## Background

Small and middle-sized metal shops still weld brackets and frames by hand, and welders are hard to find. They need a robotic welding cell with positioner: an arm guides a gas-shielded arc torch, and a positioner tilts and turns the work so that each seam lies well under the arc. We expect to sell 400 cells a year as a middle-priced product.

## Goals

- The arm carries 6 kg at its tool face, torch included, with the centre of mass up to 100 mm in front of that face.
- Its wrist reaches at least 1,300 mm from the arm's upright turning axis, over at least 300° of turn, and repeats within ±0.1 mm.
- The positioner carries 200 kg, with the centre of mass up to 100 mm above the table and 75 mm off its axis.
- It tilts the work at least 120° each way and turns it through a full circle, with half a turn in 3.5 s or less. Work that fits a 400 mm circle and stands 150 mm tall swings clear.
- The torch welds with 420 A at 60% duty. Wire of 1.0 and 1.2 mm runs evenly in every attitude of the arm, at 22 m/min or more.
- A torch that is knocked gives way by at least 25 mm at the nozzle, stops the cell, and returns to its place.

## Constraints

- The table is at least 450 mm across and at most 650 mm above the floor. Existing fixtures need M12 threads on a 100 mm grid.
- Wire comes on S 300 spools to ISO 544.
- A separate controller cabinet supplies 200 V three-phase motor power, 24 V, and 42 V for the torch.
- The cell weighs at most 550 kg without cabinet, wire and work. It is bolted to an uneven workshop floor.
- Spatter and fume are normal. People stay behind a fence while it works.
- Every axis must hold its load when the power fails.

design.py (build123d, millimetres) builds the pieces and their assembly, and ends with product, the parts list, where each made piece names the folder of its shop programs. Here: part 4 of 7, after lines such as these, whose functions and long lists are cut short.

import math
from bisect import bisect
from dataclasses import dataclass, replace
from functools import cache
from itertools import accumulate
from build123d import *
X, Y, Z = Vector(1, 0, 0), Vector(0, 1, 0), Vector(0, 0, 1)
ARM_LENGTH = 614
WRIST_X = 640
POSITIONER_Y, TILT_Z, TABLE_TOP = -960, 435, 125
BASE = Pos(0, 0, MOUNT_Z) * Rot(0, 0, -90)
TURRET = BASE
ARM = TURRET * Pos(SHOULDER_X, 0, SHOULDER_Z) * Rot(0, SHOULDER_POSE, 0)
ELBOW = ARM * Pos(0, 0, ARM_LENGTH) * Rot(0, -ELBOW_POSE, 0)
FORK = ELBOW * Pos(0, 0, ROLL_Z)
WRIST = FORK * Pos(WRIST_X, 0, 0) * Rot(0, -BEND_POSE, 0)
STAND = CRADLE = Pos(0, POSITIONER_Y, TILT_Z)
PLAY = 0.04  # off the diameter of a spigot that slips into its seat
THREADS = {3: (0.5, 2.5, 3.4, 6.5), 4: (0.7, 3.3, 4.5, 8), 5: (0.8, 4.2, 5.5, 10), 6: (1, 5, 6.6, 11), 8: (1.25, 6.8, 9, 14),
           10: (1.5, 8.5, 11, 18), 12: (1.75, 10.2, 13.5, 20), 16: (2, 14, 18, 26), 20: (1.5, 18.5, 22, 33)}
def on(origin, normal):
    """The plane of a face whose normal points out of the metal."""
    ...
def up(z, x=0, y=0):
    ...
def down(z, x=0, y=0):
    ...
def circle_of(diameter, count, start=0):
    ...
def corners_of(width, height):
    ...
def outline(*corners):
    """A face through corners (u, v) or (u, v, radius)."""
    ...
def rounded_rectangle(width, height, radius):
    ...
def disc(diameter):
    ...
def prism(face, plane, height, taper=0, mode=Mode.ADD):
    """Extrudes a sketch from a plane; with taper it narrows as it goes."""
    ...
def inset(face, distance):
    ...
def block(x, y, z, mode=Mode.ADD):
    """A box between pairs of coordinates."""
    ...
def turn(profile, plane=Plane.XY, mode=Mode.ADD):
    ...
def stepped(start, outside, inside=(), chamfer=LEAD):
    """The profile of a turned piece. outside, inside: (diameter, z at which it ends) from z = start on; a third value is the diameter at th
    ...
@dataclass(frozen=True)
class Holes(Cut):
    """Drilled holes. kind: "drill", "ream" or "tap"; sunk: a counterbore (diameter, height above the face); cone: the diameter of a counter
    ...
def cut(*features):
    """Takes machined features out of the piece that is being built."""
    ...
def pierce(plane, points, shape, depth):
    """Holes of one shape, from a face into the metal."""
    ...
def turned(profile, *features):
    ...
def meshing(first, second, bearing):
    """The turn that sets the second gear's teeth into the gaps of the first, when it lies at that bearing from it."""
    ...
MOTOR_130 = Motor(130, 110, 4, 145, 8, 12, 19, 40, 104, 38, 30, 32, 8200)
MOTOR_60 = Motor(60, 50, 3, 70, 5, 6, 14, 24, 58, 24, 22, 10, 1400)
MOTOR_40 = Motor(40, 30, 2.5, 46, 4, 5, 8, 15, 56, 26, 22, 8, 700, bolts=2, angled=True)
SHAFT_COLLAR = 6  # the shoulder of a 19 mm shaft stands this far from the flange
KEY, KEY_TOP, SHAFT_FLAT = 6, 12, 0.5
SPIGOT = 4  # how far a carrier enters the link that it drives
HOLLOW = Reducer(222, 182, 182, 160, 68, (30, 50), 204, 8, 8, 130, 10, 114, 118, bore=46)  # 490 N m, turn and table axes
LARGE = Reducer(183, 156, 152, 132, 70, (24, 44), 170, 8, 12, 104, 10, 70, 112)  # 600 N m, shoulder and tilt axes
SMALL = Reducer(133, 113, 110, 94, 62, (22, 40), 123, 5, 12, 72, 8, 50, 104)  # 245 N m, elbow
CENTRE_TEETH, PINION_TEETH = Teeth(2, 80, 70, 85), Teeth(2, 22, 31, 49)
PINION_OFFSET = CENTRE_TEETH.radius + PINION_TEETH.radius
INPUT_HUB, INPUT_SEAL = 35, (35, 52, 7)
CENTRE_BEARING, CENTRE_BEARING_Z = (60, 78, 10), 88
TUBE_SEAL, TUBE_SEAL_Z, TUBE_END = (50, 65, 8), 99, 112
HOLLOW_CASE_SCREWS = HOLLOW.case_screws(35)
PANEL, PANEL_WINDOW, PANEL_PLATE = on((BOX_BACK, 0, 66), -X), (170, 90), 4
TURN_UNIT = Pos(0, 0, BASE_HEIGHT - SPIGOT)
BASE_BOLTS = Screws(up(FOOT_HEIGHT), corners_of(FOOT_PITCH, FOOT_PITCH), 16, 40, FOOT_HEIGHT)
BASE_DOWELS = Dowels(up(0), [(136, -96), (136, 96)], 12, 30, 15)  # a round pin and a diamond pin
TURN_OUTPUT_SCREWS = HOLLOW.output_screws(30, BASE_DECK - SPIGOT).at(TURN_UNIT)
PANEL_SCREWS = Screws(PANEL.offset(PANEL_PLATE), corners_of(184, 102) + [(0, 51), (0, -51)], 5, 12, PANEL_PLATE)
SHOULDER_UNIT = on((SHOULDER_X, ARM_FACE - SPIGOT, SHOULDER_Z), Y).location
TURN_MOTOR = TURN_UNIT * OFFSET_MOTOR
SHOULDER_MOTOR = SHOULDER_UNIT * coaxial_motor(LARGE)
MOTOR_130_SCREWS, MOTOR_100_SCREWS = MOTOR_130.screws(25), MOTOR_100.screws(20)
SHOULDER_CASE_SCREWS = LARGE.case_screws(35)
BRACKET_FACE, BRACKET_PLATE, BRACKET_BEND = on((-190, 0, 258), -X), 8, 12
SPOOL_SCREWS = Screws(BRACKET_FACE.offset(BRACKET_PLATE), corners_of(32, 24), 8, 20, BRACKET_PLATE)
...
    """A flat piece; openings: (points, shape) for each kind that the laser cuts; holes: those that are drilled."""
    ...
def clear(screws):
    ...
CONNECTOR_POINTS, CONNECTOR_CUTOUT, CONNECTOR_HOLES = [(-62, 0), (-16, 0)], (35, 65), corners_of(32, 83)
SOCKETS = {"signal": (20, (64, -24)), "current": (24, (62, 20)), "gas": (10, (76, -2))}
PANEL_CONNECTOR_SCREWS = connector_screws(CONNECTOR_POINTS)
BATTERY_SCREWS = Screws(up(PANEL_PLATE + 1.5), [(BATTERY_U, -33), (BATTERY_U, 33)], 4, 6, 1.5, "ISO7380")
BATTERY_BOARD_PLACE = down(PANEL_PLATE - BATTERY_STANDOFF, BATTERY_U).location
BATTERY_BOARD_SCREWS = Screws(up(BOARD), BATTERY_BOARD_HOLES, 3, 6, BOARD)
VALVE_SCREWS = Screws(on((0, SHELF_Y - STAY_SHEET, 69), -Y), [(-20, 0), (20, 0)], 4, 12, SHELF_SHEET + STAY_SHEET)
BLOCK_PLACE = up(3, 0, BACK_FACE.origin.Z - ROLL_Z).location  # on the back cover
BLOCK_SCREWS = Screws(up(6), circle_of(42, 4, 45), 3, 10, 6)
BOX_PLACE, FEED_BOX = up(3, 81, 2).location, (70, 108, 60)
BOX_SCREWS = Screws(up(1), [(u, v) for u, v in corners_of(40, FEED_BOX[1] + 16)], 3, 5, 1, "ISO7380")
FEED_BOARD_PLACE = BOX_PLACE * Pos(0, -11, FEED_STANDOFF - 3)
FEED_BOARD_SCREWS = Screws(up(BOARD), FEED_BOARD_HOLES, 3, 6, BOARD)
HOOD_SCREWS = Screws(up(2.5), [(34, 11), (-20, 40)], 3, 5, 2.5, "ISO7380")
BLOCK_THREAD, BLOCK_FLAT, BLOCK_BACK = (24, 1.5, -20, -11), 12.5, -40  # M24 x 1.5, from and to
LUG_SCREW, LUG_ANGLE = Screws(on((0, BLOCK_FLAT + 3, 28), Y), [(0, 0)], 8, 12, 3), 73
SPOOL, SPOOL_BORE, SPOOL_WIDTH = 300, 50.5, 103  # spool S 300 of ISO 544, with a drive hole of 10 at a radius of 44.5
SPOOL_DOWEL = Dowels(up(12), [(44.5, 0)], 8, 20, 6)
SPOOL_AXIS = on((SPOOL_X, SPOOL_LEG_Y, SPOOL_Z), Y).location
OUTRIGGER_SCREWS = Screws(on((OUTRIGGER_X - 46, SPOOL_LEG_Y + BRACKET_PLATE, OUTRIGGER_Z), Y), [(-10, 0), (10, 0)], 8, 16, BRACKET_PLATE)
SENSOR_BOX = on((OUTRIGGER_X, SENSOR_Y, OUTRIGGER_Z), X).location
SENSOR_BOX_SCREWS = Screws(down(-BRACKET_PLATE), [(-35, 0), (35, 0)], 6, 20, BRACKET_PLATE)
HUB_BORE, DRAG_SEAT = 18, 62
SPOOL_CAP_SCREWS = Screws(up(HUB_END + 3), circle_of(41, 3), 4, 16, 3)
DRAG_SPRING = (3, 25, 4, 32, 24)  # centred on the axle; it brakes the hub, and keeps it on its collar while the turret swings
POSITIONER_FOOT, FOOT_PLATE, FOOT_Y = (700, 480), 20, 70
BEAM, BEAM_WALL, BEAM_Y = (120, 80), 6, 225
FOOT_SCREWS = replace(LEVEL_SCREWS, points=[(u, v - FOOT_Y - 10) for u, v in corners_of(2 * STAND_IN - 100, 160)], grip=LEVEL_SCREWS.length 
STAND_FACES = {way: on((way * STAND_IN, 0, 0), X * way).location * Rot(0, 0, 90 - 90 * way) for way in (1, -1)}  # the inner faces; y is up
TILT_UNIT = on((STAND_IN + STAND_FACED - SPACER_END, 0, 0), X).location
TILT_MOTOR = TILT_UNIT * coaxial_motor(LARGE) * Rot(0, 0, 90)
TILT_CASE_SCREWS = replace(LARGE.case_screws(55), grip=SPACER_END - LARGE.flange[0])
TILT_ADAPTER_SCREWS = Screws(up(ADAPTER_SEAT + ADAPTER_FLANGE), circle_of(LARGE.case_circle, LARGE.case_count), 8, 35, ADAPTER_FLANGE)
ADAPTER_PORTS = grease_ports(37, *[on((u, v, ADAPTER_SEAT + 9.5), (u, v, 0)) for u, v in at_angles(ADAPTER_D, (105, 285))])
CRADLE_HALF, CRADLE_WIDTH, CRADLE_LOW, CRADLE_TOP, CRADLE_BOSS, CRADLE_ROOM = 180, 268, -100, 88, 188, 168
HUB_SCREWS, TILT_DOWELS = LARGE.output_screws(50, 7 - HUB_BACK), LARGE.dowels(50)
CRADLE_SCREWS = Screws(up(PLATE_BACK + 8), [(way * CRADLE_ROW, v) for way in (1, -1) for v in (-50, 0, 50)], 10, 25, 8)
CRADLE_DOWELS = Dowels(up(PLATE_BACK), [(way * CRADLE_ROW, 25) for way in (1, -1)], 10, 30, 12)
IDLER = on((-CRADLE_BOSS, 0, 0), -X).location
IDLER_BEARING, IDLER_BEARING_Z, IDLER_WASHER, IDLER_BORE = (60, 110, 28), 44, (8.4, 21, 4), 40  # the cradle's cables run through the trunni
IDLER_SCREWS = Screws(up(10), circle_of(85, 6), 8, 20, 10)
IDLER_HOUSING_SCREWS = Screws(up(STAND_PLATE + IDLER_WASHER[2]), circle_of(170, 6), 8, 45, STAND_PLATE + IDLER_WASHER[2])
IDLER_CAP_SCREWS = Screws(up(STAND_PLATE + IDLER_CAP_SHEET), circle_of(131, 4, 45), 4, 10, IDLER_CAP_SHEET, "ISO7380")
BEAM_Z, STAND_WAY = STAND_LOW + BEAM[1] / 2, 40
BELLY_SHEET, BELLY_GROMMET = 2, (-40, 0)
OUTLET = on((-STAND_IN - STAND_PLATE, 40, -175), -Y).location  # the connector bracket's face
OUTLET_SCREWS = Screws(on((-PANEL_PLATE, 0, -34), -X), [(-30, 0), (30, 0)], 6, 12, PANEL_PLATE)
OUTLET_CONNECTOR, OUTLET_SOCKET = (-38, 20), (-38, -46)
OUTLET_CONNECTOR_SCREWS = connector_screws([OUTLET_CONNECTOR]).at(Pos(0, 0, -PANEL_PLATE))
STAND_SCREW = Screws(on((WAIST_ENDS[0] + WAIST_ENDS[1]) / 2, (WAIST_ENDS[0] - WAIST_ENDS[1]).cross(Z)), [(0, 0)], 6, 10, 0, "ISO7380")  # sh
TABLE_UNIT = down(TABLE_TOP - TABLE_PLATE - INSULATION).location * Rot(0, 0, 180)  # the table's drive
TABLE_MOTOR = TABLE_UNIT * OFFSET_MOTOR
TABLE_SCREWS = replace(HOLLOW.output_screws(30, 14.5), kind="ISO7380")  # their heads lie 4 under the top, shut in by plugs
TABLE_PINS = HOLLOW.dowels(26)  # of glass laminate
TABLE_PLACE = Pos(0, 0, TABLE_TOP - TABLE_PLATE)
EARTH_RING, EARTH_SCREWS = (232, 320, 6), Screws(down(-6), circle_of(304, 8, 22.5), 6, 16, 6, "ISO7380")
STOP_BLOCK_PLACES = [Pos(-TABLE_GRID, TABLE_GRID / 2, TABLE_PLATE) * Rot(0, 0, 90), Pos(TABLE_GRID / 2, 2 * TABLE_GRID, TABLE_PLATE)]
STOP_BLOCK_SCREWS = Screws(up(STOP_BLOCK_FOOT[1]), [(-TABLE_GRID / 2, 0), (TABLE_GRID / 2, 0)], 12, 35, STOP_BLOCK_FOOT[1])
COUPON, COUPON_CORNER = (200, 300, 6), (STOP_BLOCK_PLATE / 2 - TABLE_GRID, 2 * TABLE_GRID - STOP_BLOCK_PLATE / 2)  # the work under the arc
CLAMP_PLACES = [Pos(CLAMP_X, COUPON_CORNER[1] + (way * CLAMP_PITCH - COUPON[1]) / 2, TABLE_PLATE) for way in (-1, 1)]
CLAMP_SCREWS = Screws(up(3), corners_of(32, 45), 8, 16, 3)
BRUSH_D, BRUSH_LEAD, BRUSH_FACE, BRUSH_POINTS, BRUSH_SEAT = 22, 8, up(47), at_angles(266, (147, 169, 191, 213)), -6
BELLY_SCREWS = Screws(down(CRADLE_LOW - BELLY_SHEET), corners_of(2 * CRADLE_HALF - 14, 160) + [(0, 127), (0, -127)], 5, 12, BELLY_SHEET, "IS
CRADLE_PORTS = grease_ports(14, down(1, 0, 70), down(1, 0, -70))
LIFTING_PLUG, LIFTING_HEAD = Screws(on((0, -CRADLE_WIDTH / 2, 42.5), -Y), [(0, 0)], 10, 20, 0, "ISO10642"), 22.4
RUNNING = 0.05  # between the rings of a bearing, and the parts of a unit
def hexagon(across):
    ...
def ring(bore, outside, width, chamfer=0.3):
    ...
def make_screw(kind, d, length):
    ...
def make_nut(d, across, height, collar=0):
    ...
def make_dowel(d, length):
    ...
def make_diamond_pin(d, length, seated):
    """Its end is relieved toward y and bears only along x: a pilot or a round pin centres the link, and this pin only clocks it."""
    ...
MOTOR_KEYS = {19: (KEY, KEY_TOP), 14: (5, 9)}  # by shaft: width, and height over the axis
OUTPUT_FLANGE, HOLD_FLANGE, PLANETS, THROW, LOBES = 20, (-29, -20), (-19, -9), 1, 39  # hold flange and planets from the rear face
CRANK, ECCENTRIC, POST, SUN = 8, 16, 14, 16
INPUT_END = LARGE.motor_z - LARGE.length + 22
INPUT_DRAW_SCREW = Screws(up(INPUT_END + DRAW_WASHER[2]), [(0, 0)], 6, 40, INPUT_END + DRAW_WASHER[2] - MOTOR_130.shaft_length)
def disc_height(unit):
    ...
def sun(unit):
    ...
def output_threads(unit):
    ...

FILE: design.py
def disc_places(unit):
    return [Pos(THROW * (1 - 2 * k), 0, OUTPUT_FLANGE + k * disc_height(unit)) for k in range(2)]


def crank_places(unit):
    return [Pos(*p) for p in circle_of(unit.crank_circle, 3)]


def pilot_ring(unit):
    return Pos(0, 0, unit.length - 5)


@cache
def make_reducer_case(unit):
    outside = [(unit.nose - PLAY, unit.flange[0]), (unit.outside, unit.flange[1]), (unit.pilot - PLAY, unit.length - 6.3), (unit.pilot - 3, unit.length - 3.7), (unit.pilot - PLAY, unit.length)]
    inside = [(unit.carrier + RUNNING, OUTPUT_FLANGE + RUNNING), (unit.carrier - 8, unit.length + HOLD_FLANGE[0] - RUNNING), (unit.carrier + RUNNING, unit.length)]
    return turned(stepped(SPIGOT + 2, outside, inside), unit.case_screws(0).clearance())


@cache
def make_carrier(unit):
    back = [unit.length + z for z in HOLD_FLANGE]
    with BuildPart() as carrier:
        turn(stepped(0, [(unit.carrier - PLAY, OUTPUT_FLANGE)]))
        turn(stepped(back[0], [(unit.carrier - PLAY, back[1])]))
        for point in circle_of(unit.crank_circle, 3, 60):
            prism(disc(POST), up(OUTPUT_FLANGE, *point), back[0] - OUTPUT_FLANGE)
        if unit.bore:
            turn(stepped(0, [(TUBE_SEAL[0], TUBE_END)]))
        prism(disc(unit.bore or SUN + 3), Plane.XY, TUBE_END, mode=Mode.SUBTRACT)
        pierce(up(back[1]), circle_of(unit.crank_circle, 3), disc(CRANK), back[1] - 12)
        cut(output_threads(unit), unit.dowels().seats())
    return carrier.part


@cache
def make_cycloid_disc(unit):
    tip = unit.carrier - 8 - 2 * THROW - 0.2
    flanks = circle_of(tip - 2 * THROW, 2 * LOBES, -90 / LOBES)
    middles = [p for pair in zip(circle_of(tip, LOBES), circle_of(tip - 4 * THROW, LOBES, 180 / LOBES)) for p in pair]
    lobes = Face(Wire([Edge.make_three_point_arc(a, m, b) for a, m, b in zip(flanks, middles, flanks[1:] + flanks[:1])]))
    return plate(lobes, disc_height(unit) - 0.5, (circle_of(unit.crank_circle, 3), disc(ECCENTRIC)), (circle_of(unit.crank_circle, 3, 60), disc(POST + 3)), ([(0, 0)], disc(max(unit.bore + 8, SUN + 6))))


@cache
def make_crank(unit):
    with BuildPart() as crank:
        prism(disc(CRANK), up(12), unit.length + PLANETS[0] - 12)
        for place in disc_places(unit):
            prism(disc(ECCENTRIC), Plane(place), disc_height(unit))
        turn(stepped(unit.length + PLANETS[0], [(unit.crank_circle - sun(unit) - 0.6, unit.length + PLANETS[1])]))
    return crank.part


@cache
def make_input_gear():
    with BuildPart() as gear:
        turn(stepped(SHAFT_COLLAR, [(INPUT_HUB, MOTOR_130.shaft_length + 6), (SUN, INPUT_END)], [(MOTOR_130.shaft, MOTOR_130.shaft_length), (THREADS[6][2], INPUT_END)]))
        keyway(KEY_TOP + 0.3, SHAFT_COLLAR, MOTOR_130.shaft_length)
    return gear.part


@cache
def make_centre_gear():
    end = CENTRE_BEARING_Z + CENTRE_BEARING[2]
    return geared(stepped(HOLLOW.length + PLANETS[0], [(sun(HOLLOW), CENTRE_TEETH.start), (CENTRE_TEETH.tip, CENTRE_TEETH.end), (66, CENTRE_BEARING_Z), (CENTRE_BEARING[0], end)],
                          [(TUBE_SEAL[0] + 1, end)]), CENTRE_TEETH)


# ---------------------------------------------------------------- strain-wave units, from the output face
CUP, CUP_Z, GENERATOR_Z, WAVE_LENGTH, GEARHEAD_HUB = 42, (11, 20), (13, 19), 24, 24
WAVE_THREADS = Holes(down(0), PINION_SCREWS.points, 4, 9, "tap")
GEARHEAD_THREADS = MOTOR_FLANGE_SCREWS.tapped().at(GEARHEAD_OUTPUT.inverse())
GEARHEAD_LENGTH = GEARHEAD_OUTPUT.position.Z - GEARHEAD_BACK
BEND_INPUT_END = PULLEY_Y + PULLEY_WIDTH - BEND_UNIT.position.Y


def wave_case(outside, shaft, flange_z, *features):
    inside = [(WAVE_OUTPUT + RUNNING, CUP_Z[0] + RUNNING), (CUP + 0.2, CUP_Z[1] + 0.5), (shaft + RUNNING, outside[-1][1])]
    return turned(stepped(6, outside, inside), Holes(up(flange_z), GEARHEAD_SCREWS.points, THREADS[4][2], 6, through=True), *features)

def make_gearhead_case():
    return wave_case([(WAVE_FLANGE, 12), (WAVE_CASE - PLAY, GEARHEAD_LENGTH)], GEARHEAD_HUB, 12, GEARHEAD_THREADS)


def make_bend_unit_case():
    return wave_case([(WAVE_CASE - PLAY, WAVE_LENGTH - 6), (WAVE_FLANGE, WAVE_LENGTH)], MOTOR_40.shaft, WAVE_LENGTH)


@cache
def make_flexspline():
    return turned(stepped(0, [(WAVE_OUTPUT - PLAY, CUP_Z[0]), (CUP, CUP_Z[1])], [(0, GENERATOR_Z[0] - RUNNING), (CUP - 2, CUP_Z[1])]), WAVE_THREADS)


def make_gearhead_generator():
    end = GEARHEAD_LENGTH + 8
    with BuildPart() as generator:
        turn(stepped(GENERATOR_Z[0], [(CUP - 2 - RUNNING, GENERATOR_Z[1]), (30, CUP_Z[1] + 0.5 - RUNNING), (GEARHEAD_HUB, end)], [(0, end - 21), (MOTOR_60.shaft, end)]))
        width, top = MOTOR_KEYS[MOTOR_60.shaft]
        keyway(top + 0.3, end - 21, end, width)
    return generator.part


def make_bend_generator():
    return turned(stepped(GENERATOR_Z[0], [(CUP - 2 - RUNNING, GENERATOR_Z[1]), (14, CUP_Z[1] + 0.5 - RUNNING), (MOTOR_40.shaft, BEND_INPUT_END)], chamfer=0.3),
                  shaft_flat(MOTOR_40.shaft, BEND_INPUT_END - PULLEY_WIDTH / 2))


# ---------------------------------------------------------------- belts, pulleys and bevel gears
BELT_BACK, PITCH_LINE = 1.2, 0.38


def pulley_radius(teeth):
    return pitch_radius(teeth) - PITCH_LINE


def set_thread(outside, bore, z):
    return Holes(on((outside, 0, z), X), [(0, 0)], 3, outside - bore / 2 + 0.4, "tap", True)


def set_place(bore, z, length=3):
    """A set screw that bears on the flat of its shaft."""
    return on((bore / 2 - SHAFT_FLAT + length, 0, z), X).location


def pulley_thread(teeth):
    return set_thread(pulley_radius(teeth), MOTOR_40.shaft, PULLEY_WIDTH / 2)


@cache
def make_pulley(teeth):
    r, rims = pulley_radius(teeth), (BELT_Y - PULLEY_Y - 0.2, PULLEY_WIDTH - 0.8)
    with BuildPart() as pulley:
        turn(stepped(0, [(2 * r + 3, rims[0]), (2 * r, rims[1]), (2 * r + 3, PULLEY_WIDTH)], [(MOTOR_40.shaft + 0.02, PULLEY_WIDTH)], 0.2))
        add([Solid.make_cylinder(0.9, rims[1] - rims[0], up(rims[0], *p)) for p in circle_of(2 * r - 0.6, teeth, 180 / teeth)], mode=Mode.SUBTRACT)
        cut(pulley_thread(teeth))
    return pulley.part


def belt_loop(apart, a, b):
    slant = (a - b) / apart
    u, v = Vector(slant, math.sqrt(1 - slant ** 2)), Vector(slant, -math.sqrt(1 - slant ** 2))
    far = Vector(apart, 0)
    return Face(Wire([Edge.make_three_point_arc(u * a, (-a, 0), v * a), Edge.make_line(v * a, far + v * b), Edge.make_three_point_arc(far + v * b, (apart + b, 0), far + u * b), Edge.make_line(far + u * b, u * a)]))


def make_belt(belt):
    apart, (a, b) = math.hypot(WRIST_X - motor_x(belt), WRIST_MOTOR_Z), map(pulley_radius, belt[2:])
    return plate(belt_loop(apart, a + BELT_BACK, b + BELT_BACK), belt[1], ([(0, 0)], belt_loop(apart, a, b)))


def belt_place(way):
    motor = WRIST_MOTORS[way].origin
    return Plane((motor.X, way * BELT_Y, motor.Z), x_dir=(WRIST_X - motor.X, 0, -motor.Z), z_dir=Y * way).location


TWIST_PHASE = meshing(FLANGE_TEETH, TWIST_TEETH, 180)


def bevel_gear(k, phase):
    """Straight teeth; the apex of the pitch cone is the origin. phase: where the middle of a gap lies."""
    teeth, mate = (BEVEL_PINION, BEVEL_WHEEL)[::1 - 2 * k]
    m, cone, length = BEVEL_MODULE, math.atan2(teeth, mate), BEVEL_MODULE * math.hypot(teeth, mate) / 2
    spot = lambda height, scale=1: (scale * (length * math.sin(cone) + height * math.cos(cone)), scale * (length * math.cos(cone) - height * math.sin(cone)))
    pitch, toe = length * math.tan(cone), 1 - BEVEL_FACE / length
    base = pitch * math.cos(math.radians(20))
    involute = lambda r: math.tan(a := math.acos(min(base / r, 1))) - a
    half = lambda r: (math.pi * m / 2 + BEVEL_LASH) / (2 * pitch) - involute(pitch) + involute(r)
    flank = [(r * math.cos(half(r)) - pitch, r * math.sin(half(r))) for r in (pitch + m * h for h in (-1.25, -0.6, 0, 0.5, 1.2))]
    gap = [Vector(spot(h)[0], w * way, spot(h)[1]) for way in (1, -1) for h, w in flank[::way]]
    tool = Solid.make_loft([Wire.make_polygon([p * s for p in gap]) for s in (toe - 0.1, 1.1)], ruled=True)
    bore, hub, heel = BEVEL_BORES[k] / 2, BEVEL_HUB_D[k] / 2, spot(-1.6 * m)
    with BuildPart() as gear:
        turn([(bore, spot(-1.6 * m, toe)[1]), spot(-1.6 * m, toe), spot(m, toe), spot(m), heel, (hub, heel[1] + 0.2), (hub, BEVEL_HUBS[k]), (bore, BEVEL_HUBS[k])])
        add([tool.rotate(Axis.Z, phase + 360 * i / teeth) for i in range(teeth)], mode=Mode.SUBTRACT)
        cut(pin_hole(k))
    return gear.part


def make_bevel_pinion():
    return bevel_gear(0, 180 / BEVEL_PINION)


def make_bevel_wheel():
    return bevel_gear(1, -180 / TWIST_TEETH.count)


# ---------------------------------------------------------------- electric fittings and what the cell works on
HOOD, SOCKET_THREAD, PANEL_NUT = 84, 12, 4
CELL_D, CELL_LENGTH, CELL_Z = 14.5, 50.5, -9
VALVE_BOX, SENSOR_CASE = (60, 44, 115), (114, 136, 140)
VALVE_PLACE = VALVE_SCREWS.face.offset(-VALVE_SCREWS.grip).location * Rot(180, 0, 0)
GAS_FITTING, WIRE_COUPLING, LUG_LENGTH = 16, 34, 46


@cache
def make_connector():
    """A bulkhead housing of size 10 B with its insert, hood and lever."""
    width, height = CONNECTOR_CUTOUT
    with BuildPart() as connector:
        prism(rounded_rectangle(43, 93, 4), Plane.XY, 4)
        prism(rounded_rectangle(width - 1, height - 1, 3), Plane.XY, -16)
        prism(rounded_rectangle(43, 73, 5), Plane.XY, 28)
        prism(rounded_rectangle(41, 71, 5), up(28), HOOD - 44, 4)
        turn(stepped(HOOD - 16, [(30, HOOD - 10), (26, HOOD)], chamfer=1))
        prism(rounded_rectangle(45, 8, 1), up(14, 0, 27), 22)
        pierce(up(4), CONNECTOR_HOLES, disc(THREADS[4][2]), 4)
    return connector.part


@cache
def make_socket(d):
    return turned(stepped(-SOCKET_THREAD - 6, [(d - 4, -SOCKET_THREAD), (d, 0), (d + 5, 3), (d, 18)], [(0, 6), (d - 4, 18)]))


def make_cell():
    return turned(stepped(0, [(CELL_D, CELL_LENGTH - 1), (5, CELL_LENGTH)], chamfer=0.3))


def make_cell_holder():
    with BuildPart() as holder:
        block((-8.2, 8.2), (-CELL_LENGTH / 2 - 1.4, CELL_LENGTH / 2 + 1.4), (0, -CELL_Z + 3))
        prism(disc(CELL_D + 0.2), on((0, -CELL_LENGTH / 2, -CELL_Z), Y), CELL_LENGTH, mode=Mode.SUBTRACT)
    return holder.part


VALVE_THREADS = VALVE_SCREWS.tapped().at(VALVE_PLACE.inverse())
SENSOR_THREADS = SENSOR_BOX_SCREWS.tapped()


def nipples(*faces):
    for face in faces:
        turn(stepped(-12, [(16, -6), (11, 0)]), face)


VALVE_PORTS = [on((VALVE_BOX[0] / 2 + 12, 0, 24), X), up(VALVE_BOX[2] + 12)]
# The sensor's housing has a screwed lid in front, and on its outer side the block that the wire runs through and a socket
SENSOR_LID, SENSOR_BLOCK, SENSOR_SOCKET = 22, (26, 78, 60), on((SENSOR_CASE[0] / 2, -42, 92), X)
SENSOR_BLOCK_AT = (SENSOR_CASE[0] / 2 + SENSOR_BLOCK[0] / 2 - 2, (SENSOR_CASE[1] - SENSOR_BLOCK[1]) / 2 + 8)
SENSOR_PLUG_SPIGOT, SENSOR_PLUG_THREAD = 9, Holes(SENSOR_SOCKET, [(0, 0)], 20, 12, "tap")
SENSOR_PORTS = [on((-SENSOR_CASE[0] / 2 - 12, -42, 92), -X), on((SENSOR_BLOCK_AT[0], SENSOR_CASE[1] / 2 + 20, 70), Y), SENSOR_SOCKET.offset(30)]


def make_valve_box():
    with BuildPart() as case:
        prism(rounded_rectangle(*VALVE_BOX[:2], 6), Plane.XY, VALVE_BOX[2])
        chamfer(case.edges().group_by(Axis.Z)[-1], 2)
        nipples(*VALVE_PORTS)
        cut(VALVE_THREADS)
    return case.part


def make_wire_end_sensor():
    width, height, depth = SENSOR_CASE
    side, seam = rounded_rectangle(width, height, 16), depth - SENSOR_LID
    with BuildPart() as case:
        prism(side, Plane.XY, depth)
        fillet(case.edges().group_by(Axis.Z)[-1] + case.edges().group_by(Axis.Z)[0], 7)
        prism(rounded_rectangle(width + 2, height + 2, 16) - inset(side, 1.5), up(seam - 1), 2, mode=Mode.SUBTRACT)
        pierce(up(depth), [(0, 0)], rounded_rectangle(width - 50, height - 44, 8), 2)
        for point in corners_of(width - 32, height - 32):
            turn([(4.5, -4), (6, -4), (6, 0), (0, 0), (0, -1), (3.5, -1), (4.5, -2)], up(depth, *point), Mode.SUBTRACT)
            pierce(up(depth - 1), [point], hexagon(4), 2.5)
        add(Solid.extrude(up(40, *SENSOR_BLOCK_AT) * rounded_rectangle(*SENSOR_BLOCK[:2], 6), Z * SENSOR_BLOCK[2]))
        nipples(*SENSOR_PORTS[:2])
        cut(SENSOR_THREADS, SENSOR_PLUG_THREAD)
    return case.part


def make_sensor_plug():
    with BuildPart() as plug:
        prism(hexagon(32), Plane.XY, 6)
        turn(stepped(-SENSOR_PLUG_SPIGOT, [(SENSOR_PLUG_THREAD.d, 0), (24, 9), (30, 22), (24, 30, 14)], chamfer=1))
    return plug.part


def make_cable_lug():
    with BuildPart() as lug:
        block((-9, 9), (-9, 20), (0, LUG_SCREW.grip))
        turn(stepped(16, [(17, LUG_LENGTH)]), on((0, 0, 8.5), Y))
        pierce(up(LUG_SCREW.grip), *clear(LUG_SCREW), LUG_SCREW.grip)
    return lug.part


@cache
def make_cable_end():
    with BuildPart() as end:
        turn(stepped(-12, [(CABLE_THREAD, 0), (TORCH_CABLE, 7), (TORCH_CABLE + 2, CABLE_END)]))
        prism(hexagon(CABLE_SEAL[1]), Plane.XY, 7)
        pierce(up(CABLE_END), [(0, 0)], disc(CABLE_BORE), CABLE_END + 12)
    return end.part


FUNNEL_BACK, FUNNEL_MOUTH = -18, 16


def make_wire_funnel():
    return turned([(3, FUNNEL_BACK), (4.5, FUNNEL_BACK), (4.5, -BRACKET_PLATE), (6, -BRACKET_PLATE), (6, 0), (12, 0), (12, FUNNEL_MOUTH, 1), (10, FUNNEL_MOUTH), (1.5, 4, 12), (1.5, -10), (3, -10)])


def make_gas_fitting():
    return turned(stepped(-5, [(5, 0), (10, GAS_FITTING)], [(2.5, GAS_FITTING)]))


def make_wire_coupling():
    return turned(stepped(-6, [(8, 0), (16, 20), (12, WIRE_COUPLING)], [(3, WIRE_COUPLING)]))


@cache
def make_collision_switch():
    return turned(stepped(HOLDER_FACE, [(2, SENSOR_WALL), (6, SENSOR_FRONT)], chamfer=0.2))


def make_slip_ring_rotor():
    return ring(SLIP_RING[0], 31, SLIP_RING[2])


def make_slip_ring_stator():
    return ring(31 + 2 * RUNNING, *SLIP_RING[1:])


def make_wire_spool():
    r, bore, w = SPOOL / 2, SPOOL_BORE / 2, SPOOL_WIDTH
    with BuildPart() as spool:
        turn([(bore, 0), (r, 0), (r, 5), (r - 12, 5), (r - 12, w - 5), (r, w - 5), (r, w), (bore, w)])
        for face in (down(0), up(w)):
            for k in range(6):
                pierce(face, [(0, 0)], Rot(0, 0, 60 * k) * outline((52, -20, 5), (122, -56, 8), (122, 56, 8), (52, 20, 5)), 5)
        pierce(down(0), SPOOL_DOWEL.points, disc(10), 25)
    return spool.part


def make_coupon():
    """A tacked lap joint; its seam runs along y."""
    (width, length, t), (left, back) = COUPON, COUPON_CORNER
    with BuildPart() as coupon:
        block((left, left + width), (back - length, back), (0, t))
        block((left, 0), (back - length, back), (t, 2 * t))
    return coupon.part


CLAMP_PIVOT, CLAMP_OPENING, CLAMP_BAR, CLAMP_REACH, CLAMP_PIN = (-14, 44), 60, (12, 18), 62, 6
CLAMP_CHEEK, CLAMP_GRIP, CLAMP_GRIP_X = 3, (32, 26, 88, 165), -6
CLAMP_AXIS = side_plane(0).location * Pos(*CLAMP_PIVOT)


def make_clamp_base():
    inside, outside = CLAMP_BAR[0] / 2 + RUNNING, CLAMP_BAR[0] / 2 + CLAMP_CHEEK
    stop = Pos(*CLAMP_PIVOT) * Rot(0, 0, CLAMP_OPENING) * Pos(22, (CLAMP_BAR[1] + CLAMP_PIN) / 2)
    with BuildPart() as base:
        prism(rounded_rectangle(50, 64, 6), Plane.XY, CLAMP_SCREWS.grip)
        for way in (1, -1):
            prism(outline((-25, 0), (25, 0), (22, 30, 10), (-4, 76, 8), (-25, 76, 8)), side_plane(way * outside), way * (outside - inside))
        for place in (Pos(*CLAMP_PIVOT), stop):
            prism(place * disc(CLAMP_PIN), side_plane(outside), 2 * outside)
        cut(CLAMP_SCREWS.clearance())
    return base.part


def make_clamp_lever():
    (width, height), (x, z), work = CLAMP_BAR, CLAMP_PIVOT, 2 * COUPON[2]
    inside, neck = width / 2 + CLAMP_CHEEK + 0.5, CLAMP_GRIP[2]
    strap = outline((4, 14, 6), (24, 14, 6), (CLAMP_GRIP_X + 11, neck), (CLAMP_GRIP_X - 11, neck))
    with BuildPart() as lever:
        prism(outline((x - height / 2, z - height / 2, 8), (CLAMP_REACH + 14, z - height / 2, 3), (CLAMP_REACH + 14, z + height / 2, 3), (x - height / 2, z + height / 2, 8)), side_plane(width / 2), width)
        for way in (1, -1):
            prism(strap, side_plane(way * inside), -way * CLAMP_CHEEK)
        prism(strap & Pos(0, neck) * rounded_rectangle(60, 8, 0), side_plane(inside), 2 * inside)
        prism(Pos(16, z + 4) * disc(CLAMP_PIN), side_plane(inside + CLAMP_CHEEK + 1), 2 * (inside + CLAMP_CHEEK + 1))
        turn(stepped(work, [(20, work + 8, 14), (8, z + 34)]), up(0, CLAMP_REACH))
        for face in (up(z + height / 2, CLAMP_REACH), down(z - height / 2, CLAMP_REACH)):
            prism(hexagon(13), face, 6)
        pierce(side_plane(-width / 2), [CLAMP_PIVOT], disc(CLAMP_PIN + RUNNING), width)
    return lever.part


def make_clamp_grip():
    length, width, low, high = CLAMP_GRIP
    with BuildPart() as grip:
        prism(rounded_rectangle(length, width, 10), up(low, CLAMP_GRIP_X), high - low)
        fillet(grip.edges().group_by(Axis.Z)[-1], 8)
    return grip.part


# ---------------------------------------------------------------- where the drives and fittings lie
def lifted(place, z):
    return place * Pos(0, 0, z)


def flipped(place, z=0):
    return place * down(z).location


def axis_of(place):
    return place.z_axis.direction


TURN_DRIVE, SHOULDER_DRIVE, ELBOW_DRIVE = TURRET * TURN_UNIT, TURRET * SHOULDER_UNIT, ELBOW * ELBOW_UNIT
TILT_DRIVE, TABLE_DRIVE = STAND * TILT_UNIT, CRADLE * TABLE_UNIT
HOLLOW_DRIVES, LARGE_DRIVES = [TURN_DRIVE, TABLE_DRIVE], [SHOULDER_DRIVE, TILT_DRIVE]
LARGE_OUTPUTS, SMALL_OUTPUT = [ARM * arm_unit(0), TILT_DRIVE], ARM * arm_unit(ARM_LENGTH)
MOTORS_130 = [TURRET * TURN_MOTOR * Rot(0, 0, 90), TURRET * SHOULDER_MOTOR * Rot(0, 0, 180), STAND * TILT_MOTOR]
MOTORS_100 = [ELBOW * ELBOW_MOTOR * Rot(0, 0, 90), CRADLE * TABLE_MOTOR]
ROLL_MOTOR_PLACE = ELBOW * ROLL_MOTOR * Rot(0, 0, 90)
MOTORS_40 = [FORK * WRIST_MOTORS[way].location for way in (1, -1)]
PINION_PLACES = [drive * Pos(-PINION_OFFSET, 0, HOLLOW.motor_z) * meshing(CENTRE_TEETH, PINION_TEETH, 180) * Rot(180, 0, 0) for drive in HOLLOW_DRIVES]
ROTORS_130, ROTORS_100 = [PINION_PLACES[0], *MOTORS_130[1:]], [MOTORS_100[0], PINION_PLACES[1]]
ROLL, GEARHEAD_PLACE = ELBOW * ROLL_AXIS, ELBOW * GEARHEAD
ROLL_PINION_PLACE, SCISSOR_PLACE = (GEARHEAD_PLACE * meshing(ROLL_TEETH, ROLL_PINION_TEETH, -90) * Rot(0, 0, way * SCISSOR_TEETH.slack) for way in (-1, 1))
SCISSOR_SPRINGS = [ROLL_PINION_PLACE * Rot(0, 0, angle) * on((SCISSOR_RADIUS, -SCISSOR_SPRING[4] / 2, SCISSOR_TEETH.start), Y).location for angle in SCISSOR_TURNS]
TAPER_PLACES = [lifted(ROLL, TAPER_Z[0]), flipped(ROLL, TAPER_Z[1])]
FLANGE_AXIS, TRUNNION_PLACE, BEND_DRIVE = WRIST * WRIST_AXIS, WRIST * TRUNNION_AXIS, WRIST * BEND_UNIT
FLANGE_GEAR_PLACE, LASH_PLACE = (FLANGE_AXIS * Rot(0, 0, way * FLANGE_TEETH.slack) for way in (1, -1))
BEND_CASE_PLACE = FORK * Pos(WRIST_X, 0, 0) * BEND_UNIT
TWIST_SHAFT_PLACE, BEVEL_PLACE = WRIST * TWIST_AXIS * TWIST_PHASE, lifted(TRUNNION_PLACE, TWIST_OFFSET)
SMALL_BEARINGS = [lifted(TRUNNION_PLACE, TRUNNION_BORE_Y + k * SMALL_BEARING[2]) for k in range(2)] + [lifted(TWIST_SHAFT_PLACE, x) for x in TWIST_BEARING_X]
PULLEYS = {BEND_BELT[2]: lifted(MOTORS_40[0], PULLEY_Y - FORK_HALF), BEND_BELT[3]: lifted(BEND_CASE_PLACE, BEND_INPUT_END - PULLEY_WIDTH),
           TWIST_BELT[2]: lifted(MOTORS_40[1], PULLEY_Y - FORK_HALF), TWIST_BELT[3]: lifted(TRUNNION_PLACE, PULLEY_Y)}
SET_SCREWS = [p * set_place(MOTOR_40.shaft, PULLEY_WIDTH / 2) for p in PULLEYS.values()]
FEED_DRIVE, FEED_MOTOR_PLACE = TORCH_AXIS * FEED_PINION_PLACE, TORCH_AXIS * FEED_MOTOR * Rot(0, 0, 180)
FEED_PHASES = [meshing(FEED_PINION_TEETH, FEED_TEETH, bearing) for bearing in (-90, 90)]
FEED_PHASES += [Rot(0, 0, 180 - phase.orientation.Z + 180 / FEED_TEETH.count) for phase in FEED_PHASES]
FEED_GEARS = [TORCH_AXIS * place * phase for place, phase in zip(FEED_PLACES, FEED_PHASES)]
SET_SCREWS.append(FEED_DRIVE * set_place(FEED_SHAFT, FEED_SET_Z))
PRESSURE_SPRINGS = [TORCH_AXIS * on((x, SPRING_TOP - PRESSURE_SPRING[4], FEED_Z), Y).location for x in SPRING_ROW]
SPRING_SCREW_LENGTH, BRAID_SCREW_LENGTH = 6, 12
FERRULES = [TORCH_AXIS * Pos(*p, z) for z in (FERRULE_Z, HOLDER_BACK) for p in BRAID_POINTS]
BRAID_SCREWS = [TORCH_AXIS * lifted(hole.face.location, BRAID_SCREW_LENGTH - (BODY - SEAT_CIRCLE - FERRULE[0]) / 2) for hole in BRAID_THREADS]
BAYONET_PINS = [TORCH_AXIS * on((8.2 * way, 0, BAYONET_Z), X * way).location for way in (1, -1)]
TIP = TORCH_AXIS * NECK_END
PANEL_PLACE, BACK_PLACE, SHELF_PLACE = BASE * PANEL.location, ELBOW * BACK_FACE.location, ARM * WINDOW_FACE.location
BATTERY_PLACE = PANEL_PLACE * BATTERY_BOARD_PLACE
POWER_BLOCK_PLACE = BACK_PLACE * BLOCK_PLACE
LUG_PLACE = POWER_BLOCK_PLACE * lifted(LUG_SCREW.face.location, -LUG_SCREW.grip) * Rot(0, 0, LUG_ANGLE)
CABLE_SEATS = [flipped(POWER_BLOCK_PLACE, BLOCK_BACK), flipped(TORCH_AXIS, SPINDLE_BACK)]
CAP_PLACES = [ARM * lifted(s.face.location, -s.grip) for s in CAP_SCREWS]
SIDE_PLACES = [ELBOW * face.location for face in SIDE_FACES]
GROMMETS = [*CAP_PLACES, *SIDE_PLACES, flipped(CRADLE * Pos(*BELLY_GROMMET, CRADLE_LOW))]
SPOOL_PLACE, OUTLET_PLACE, TABLE_FRAME = TURRET * SPOOL_AXIS, STAND * OUTLET, CRADLE * TABLE_PLACE
CONNECTORS = [PANEL_PLACE * Pos(*p, PANEL_PLATE) for p in CONNECTOR_POINTS] + [OUTLET_PLACE * Pos(*OUTLET_CONNECTOR)]
SOCKET_PLACES = {name: [PANEL_PLACE * Pos(*point, PANEL_PLATE)] for name, (_, point) in SOCKETS.items()}
SOCKET_PLACES["current"] += [OUTLET_PLACE * Pos(*OUTLET_SOCKET)]
STOP_BLOCKS, CLAMPS = ([TABLE_FRAME * place for place in places] for places in (STOP_BLOCK_PLACES, CLAMP_PLACES))
IDLER_FACE = STAND * STAND_FACES[-1]
BRUSHES = [CRADLE * BRUSH_FACE.location * Pos(*p) for p in BRUSH_POINTS]
AXLE_WASHERS = [flipped(SPOOL_PLACE, -BRACKET_PLATE), lifted(SPOOL_PLACE, DRAG_SEAT + DRAG_SPRING[4])]
IDLER_BEARING_PLACE = lifted(CRADLE * IDLER, IDLER_BEARING_Z)
GEAR_ROOMS = (TURRET, TURRET_PORTS), (ELBOW, CASING_PORTS), (ROLL, HOUSING_PORTS), (TILT_DRIVE, ADAPTER_PORTS), (CRADLE, CRADLE_PORTS), (WRIST, WRIST_PORTS)
GREASE_PLUGS = [lifted(frame * port.face.location, -4) for frame, ports in GEAR_ROOMS for port in ports if port.kind == "tap"]
STAND_BUSHES = [STAND * STAND_FACES[way] * Pos(way * BEAM_Y, BEAM_Z) for way in (1, -1)]
ANCHOR_PLATE = Pos(0, POSITIONER_Y + FOOT_Y, 0)

# Screws, set screws and the locknut are set with threadlocker, plugs and the faces of gearhead, roll housing, trunnion and bearing ring with sealant
SCREWS = {  # each pattern, and the frames in which it lies
    "Base bolt": (BASE_BOLTS, BASE), "Turn output screw": (TURN_OUTPUT_SCREWS, BASE), "Turn case screw": (HOLLOW_CASE_SCREWS, TURN_DRIVE), "Dog screw": (DOG_SCREWS, TURRET),
    "Panel screw": (PANEL_SCREWS, BASE), "Connector screw": (PANEL_CONNECTOR_SCREWS, PANEL_PLACE), "Battery cover screw": (BATTERY_SCREWS, PANEL_PLACE),
    "Battery board screw": (BATTERY_BOARD_SCREWS, BATTERY_PLACE), "Turn motor screw": (MOTOR_130_SCREWS, MOTORS_130[0]), "Turn pinion screw": (PINION_DRAW_SCREW, PINION_PLACES[0]),
    "Shoulder case screw": (SHOULDER_CASE_SCREWS, SHOULDER_DRIVE), "Shoulder motor screw": (MOTOR_130_SCREWS, MOTORS_130[1]), "Shoulder draw screw": (INPUT_DRAW_SCREW, MOTORS_130[1]),
    "Shoulder output screw": (SHOULDER_OUTPUT_SCREWS, ARM), "Elbow output screw": (ELBOW_OUTPUT_SCREWS, ARM), "Shoulder cap screw": (CAP_SCREWS[0], ARM), "Elbow cap screw": (CAP_SCREWS[1], ARM),
    "Shelf screw": (SHELF_SCREWS, ARM), "Valve screw": (VALVE_SCREWS, SHELF_PLACE), "Stay screw": (STAY_SCREW, ARM),
    "Elbow case screw": (ELBOW_CASE_SCREWS, ELBOW_DRIVE), "Elbow motor screw": (MOTOR_100_SCREWS, MOTORS_100[0]), "Elbow draw screw": (INPUT_DRAW_SCREW, MOTORS_100[0]),
    "Gearhead screw": (GEARHEAD_SCREWS, GEARHEAD_PLACE), "Motor flange screw": (MOTOR_FLANGE_SCREWS, GEARHEAD_PLACE), "Roll motor screw": (ROLL_MOTOR_SCREWS, ROLL_MOTOR_PLACE),
    "Roll pinion screw": (PINION_SCREWS, ROLL_PINION_PLACE), "Roll housing screw": (HOUSING_SCREWS, ROLL), "Fork screw": (FORK_SCREWS, ROLL),
    "Right cover screw": (SIDE_SCREWS[0], ELBOW), "Left cover screw": (SIDE_SCREWS[1], ELBOW), "Back cover screw": (BACK_SCREWS, ELBOW),

    "Block screw": (BLOCK_SCREWS, POWER_BLOCK_PLACE), "Block cover screw": (HOOD_SCREWS, POWER_BLOCK_PLACE), "Lug screw": (LUG_SCREW, POWER_BLOCK_PLACE), "Feed box screw": (BOX_SCREWS, BACK_PLACE * BOX_PLACE),
    "Feed board screw": (FEED_BOARD_SCREWS, BACK_PLACE * FEED_BOARD_PLACE),
    "Guide screw": (GUIDE_SCREWS, FORK * GUIDE_AXIS), "Bend plate screw": (PLATE_SCREWS[1], FORK), "Twist plate screw": (PLATE_SCREWS[-1], FORK),
    "Bend motor screw": (WRIST_MOTOR_SCREWS, MOTORS_40[0]), "Twist motor screw": (WRIST_MOTOR_SCREWS, MOTORS_40[1]),
    "Left fork screw": (COVER_SCREWS[1], FORK), "Right fork screw": (COVER_SCREWS[-1], FORK), "Bend case screw": (BEND_UNIT_SCREWS, FORK),
    "Bend output screw": (BEND_OUTPUT_SCREWS, BEND_DRIVE), "Trunnion screw": (TRUNNION_SCREWS, TRUNNION_PLACE), "Ring screw": (RING_SCREWS, FLANGE_AXIS), "Flange gear screw": (FLANGE_GEAR_SCREWS, LASH_PLACE),
    "Adapter screw": (ADAPTER_SCREWS, TORCH_AXIS), "Torch body screw": (BODY_SCREWS[0], *[TORCH_AXIS * Rot(0, 0, 90 * k) for k in range(len(BODY_SCREWS))]),
    "Feed motor screw": (FEED_MOTOR_SCREWS, FEED_MOTOR_PLACE), "Sensor housing screw": (SENSOR_SCREWS, TORCH_AXIS),
    "Torch lid screw": (TORCH_COVER_SCREWS[1], TORCH_AXIS), "Torch shell screw": (TORCH_COVER_SCREWS[-1], TORCH_AXIS),
    "Spool bracket screw": (SPOOL_SCREWS, TURRET), "Outrigger screw": (OUTRIGGER_SCREWS, TURRET), "Wire sensor screw": (SENSOR_BOX_SCREWS, TURRET * SENSOR_BOX), "Spool cap screw": (SPOOL_CAP_SCREWS, SPOOL_PLACE),
    "Tilt case screw": (TILT_CASE_SCREWS, TILT_DRIVE), "Tilt adapter screw": (TILT_ADAPTER_SCREWS, TILT_DRIVE), "Tilt motor screw": (MOTOR_130_SCREWS, MOTORS_130[2]), "Tilt draw screw": (INPUT_DRAW_SCREW, MOTORS_130[2]),
    "Hub screw": (HUB_SCREWS, TILT_DRIVE), "Cradle screw": (CRADLE_SCREWS, TILT_DRIVE), "Idler screw": (IDLER_SCREWS, CRADLE * IDLER), "Idler housing screw": (IDLER_HOUSING_SCREWS, IDLER_FACE),
    "Idler cap screw": (IDLER_CAP_SCREWS, IDLER_FACE),
    "Outlet screw": (OUTLET_SCREWS, OUTLET_PLACE), "Outlet connector screw": (OUTLET_CONNECTOR_SCREWS, OUTLET_PLACE), "Belly screw": (BELLY_SCREWS, CRADLE),
    "Table case screw": (HOLLOW_CASE_SCREWS, TABLE_DRIVE), "Table motor screw": (MOTOR_100_SCREWS, MOTORS_100[1]), "Table pinion screw": (PINION_DRAW_SCREW, PINION_PLACES[1]),
    "Table screw": (TABLE_SCREWS, TABLE_DRIVE), "Earth ring screw": (EARTH_SCREWS, TABLE_FRAME), "Stop block screw": (STOP_BLOCK_SCREWS, *STOP_BLOCKS), "Clamp screw": (CLAMP_SCREWS, *CLAMPS),
    "Levelling screw": (LEVEL_SCREWS, Pos()), "Foot screw": (FOOT_SCREWS, ANCHOR_PLATE), "Lifting plug": (LIFTING_PLUG, CRADLE), "Stand screw": (STAND_SCREW, IDLER_FACE),
}
DOWELS = {
    "Base dowel": (replace(BASE_DOWELS, points=BASE_DOWELS.points[:1]), BASE), "Base diamond pin": (replace(BASE_DOWELS, points=BASE_DOWELS.points[1:]), BASE),
    "Turn dowel": (HOLLOW.dowels(), TURN_DRIVE), "Shoulder dowel": (LARGE.dowels(), LARGE_OUTPUTS[0]), "Elbow dowel": (SMALL.dowels(), SMALL_OUTPUT),
    "Fork dowel": (FORK_DOWEL, ROLL), "Pinion pin": (BEVEL_PINS[0], BEVEL_PLACE), "Wheel pin": (BEVEL_PINS[1], TWIST_SHAFT_PLACE), "Flange dowel": (FLANGE_DOWEL, TORCH_AXIS),
    "Body dowel": (BODY_DOWEL, TORCH_AXIS), "Spool dowel": (SPOOL_DOWEL, SPOOL_PLACE), "Tilt dowel": (TILT_DOWELS, TILT_DRIVE), "Cradle dowel": (CRADLE_DOWELS, TILT_DRIVE), "Table dowel": (TABLE_PINS, TABLE_DRIVE),
}
DIAMOND_PINS = ("Base diamond pin", "Turn dowel", "Shoulder dowel", "Elbow dowel", "Tilt dowel", "Table dowel")
FASTENERS = SCREWS | DOWELS


def seats(name):
    pattern, *frames = FASTENERS[name]
    return [frame * place for frame in frames for place in pattern.places]


def screw(name):
    pattern = SCREWS[name][0]
    return make_screw(pattern.kind, pattern.d, pattern.length)


def dowel(name):
    pattern = DOWELS[name][0]
    return make_diamond_pin(pattern.d, pattern.length, pattern.depth) if name in DIAMOND_PINS else make_dowel(pattern.d, pattern.length)


def panel_nut(name):
    d = SOCKETS[name][0]
    return make_nut(d, d + 4, PANEL_NUT)


# ---------------------------------------------------------------- harness
WELDING_CABLE = 15.5  # 70 mm2


def via(body, frame, *stations):
    """Stations of a cable's way on one body: a point and the direction there."""
    return [(body, (frame * Pos(*point)).position, axis_of(frame * on((0, 0, 0), way).location)) for point, way in stations]


def leaving(body, place):
    return [(body, place.position, axis_of(place))]


def entering(body, place):
    return [(body, place.position, -axis_of(place))]


def backward(way):
    return [(body, point, -direction) for body, point, direction in way[::-1]]


def strand(way, radius, angle):
    """One cable of a bundle, beside the bundle's middle."""
    side, stations = Plane((0, 0, 0), z_dir=way[0][2]).x_dir.rotate(Axis((0, 0, 0), way[0][2]), angle), []
    for (_, _, before), (body, point, direction) in zip(way[:1] + way, way):
        if before.cross(direction).length > 1e-6:
            side = side.rotate(Axis((0, 0, 0), before.cross(direction)), before.get_angle(direction))
        stations.append((body, point + side * radius, direction))
    return stations


def cable(d, way, finish="black rubber"):
    return {"d": d, "finish": finish, "through": [[body, list(point), list(direction)] for body, point, direction in way]}
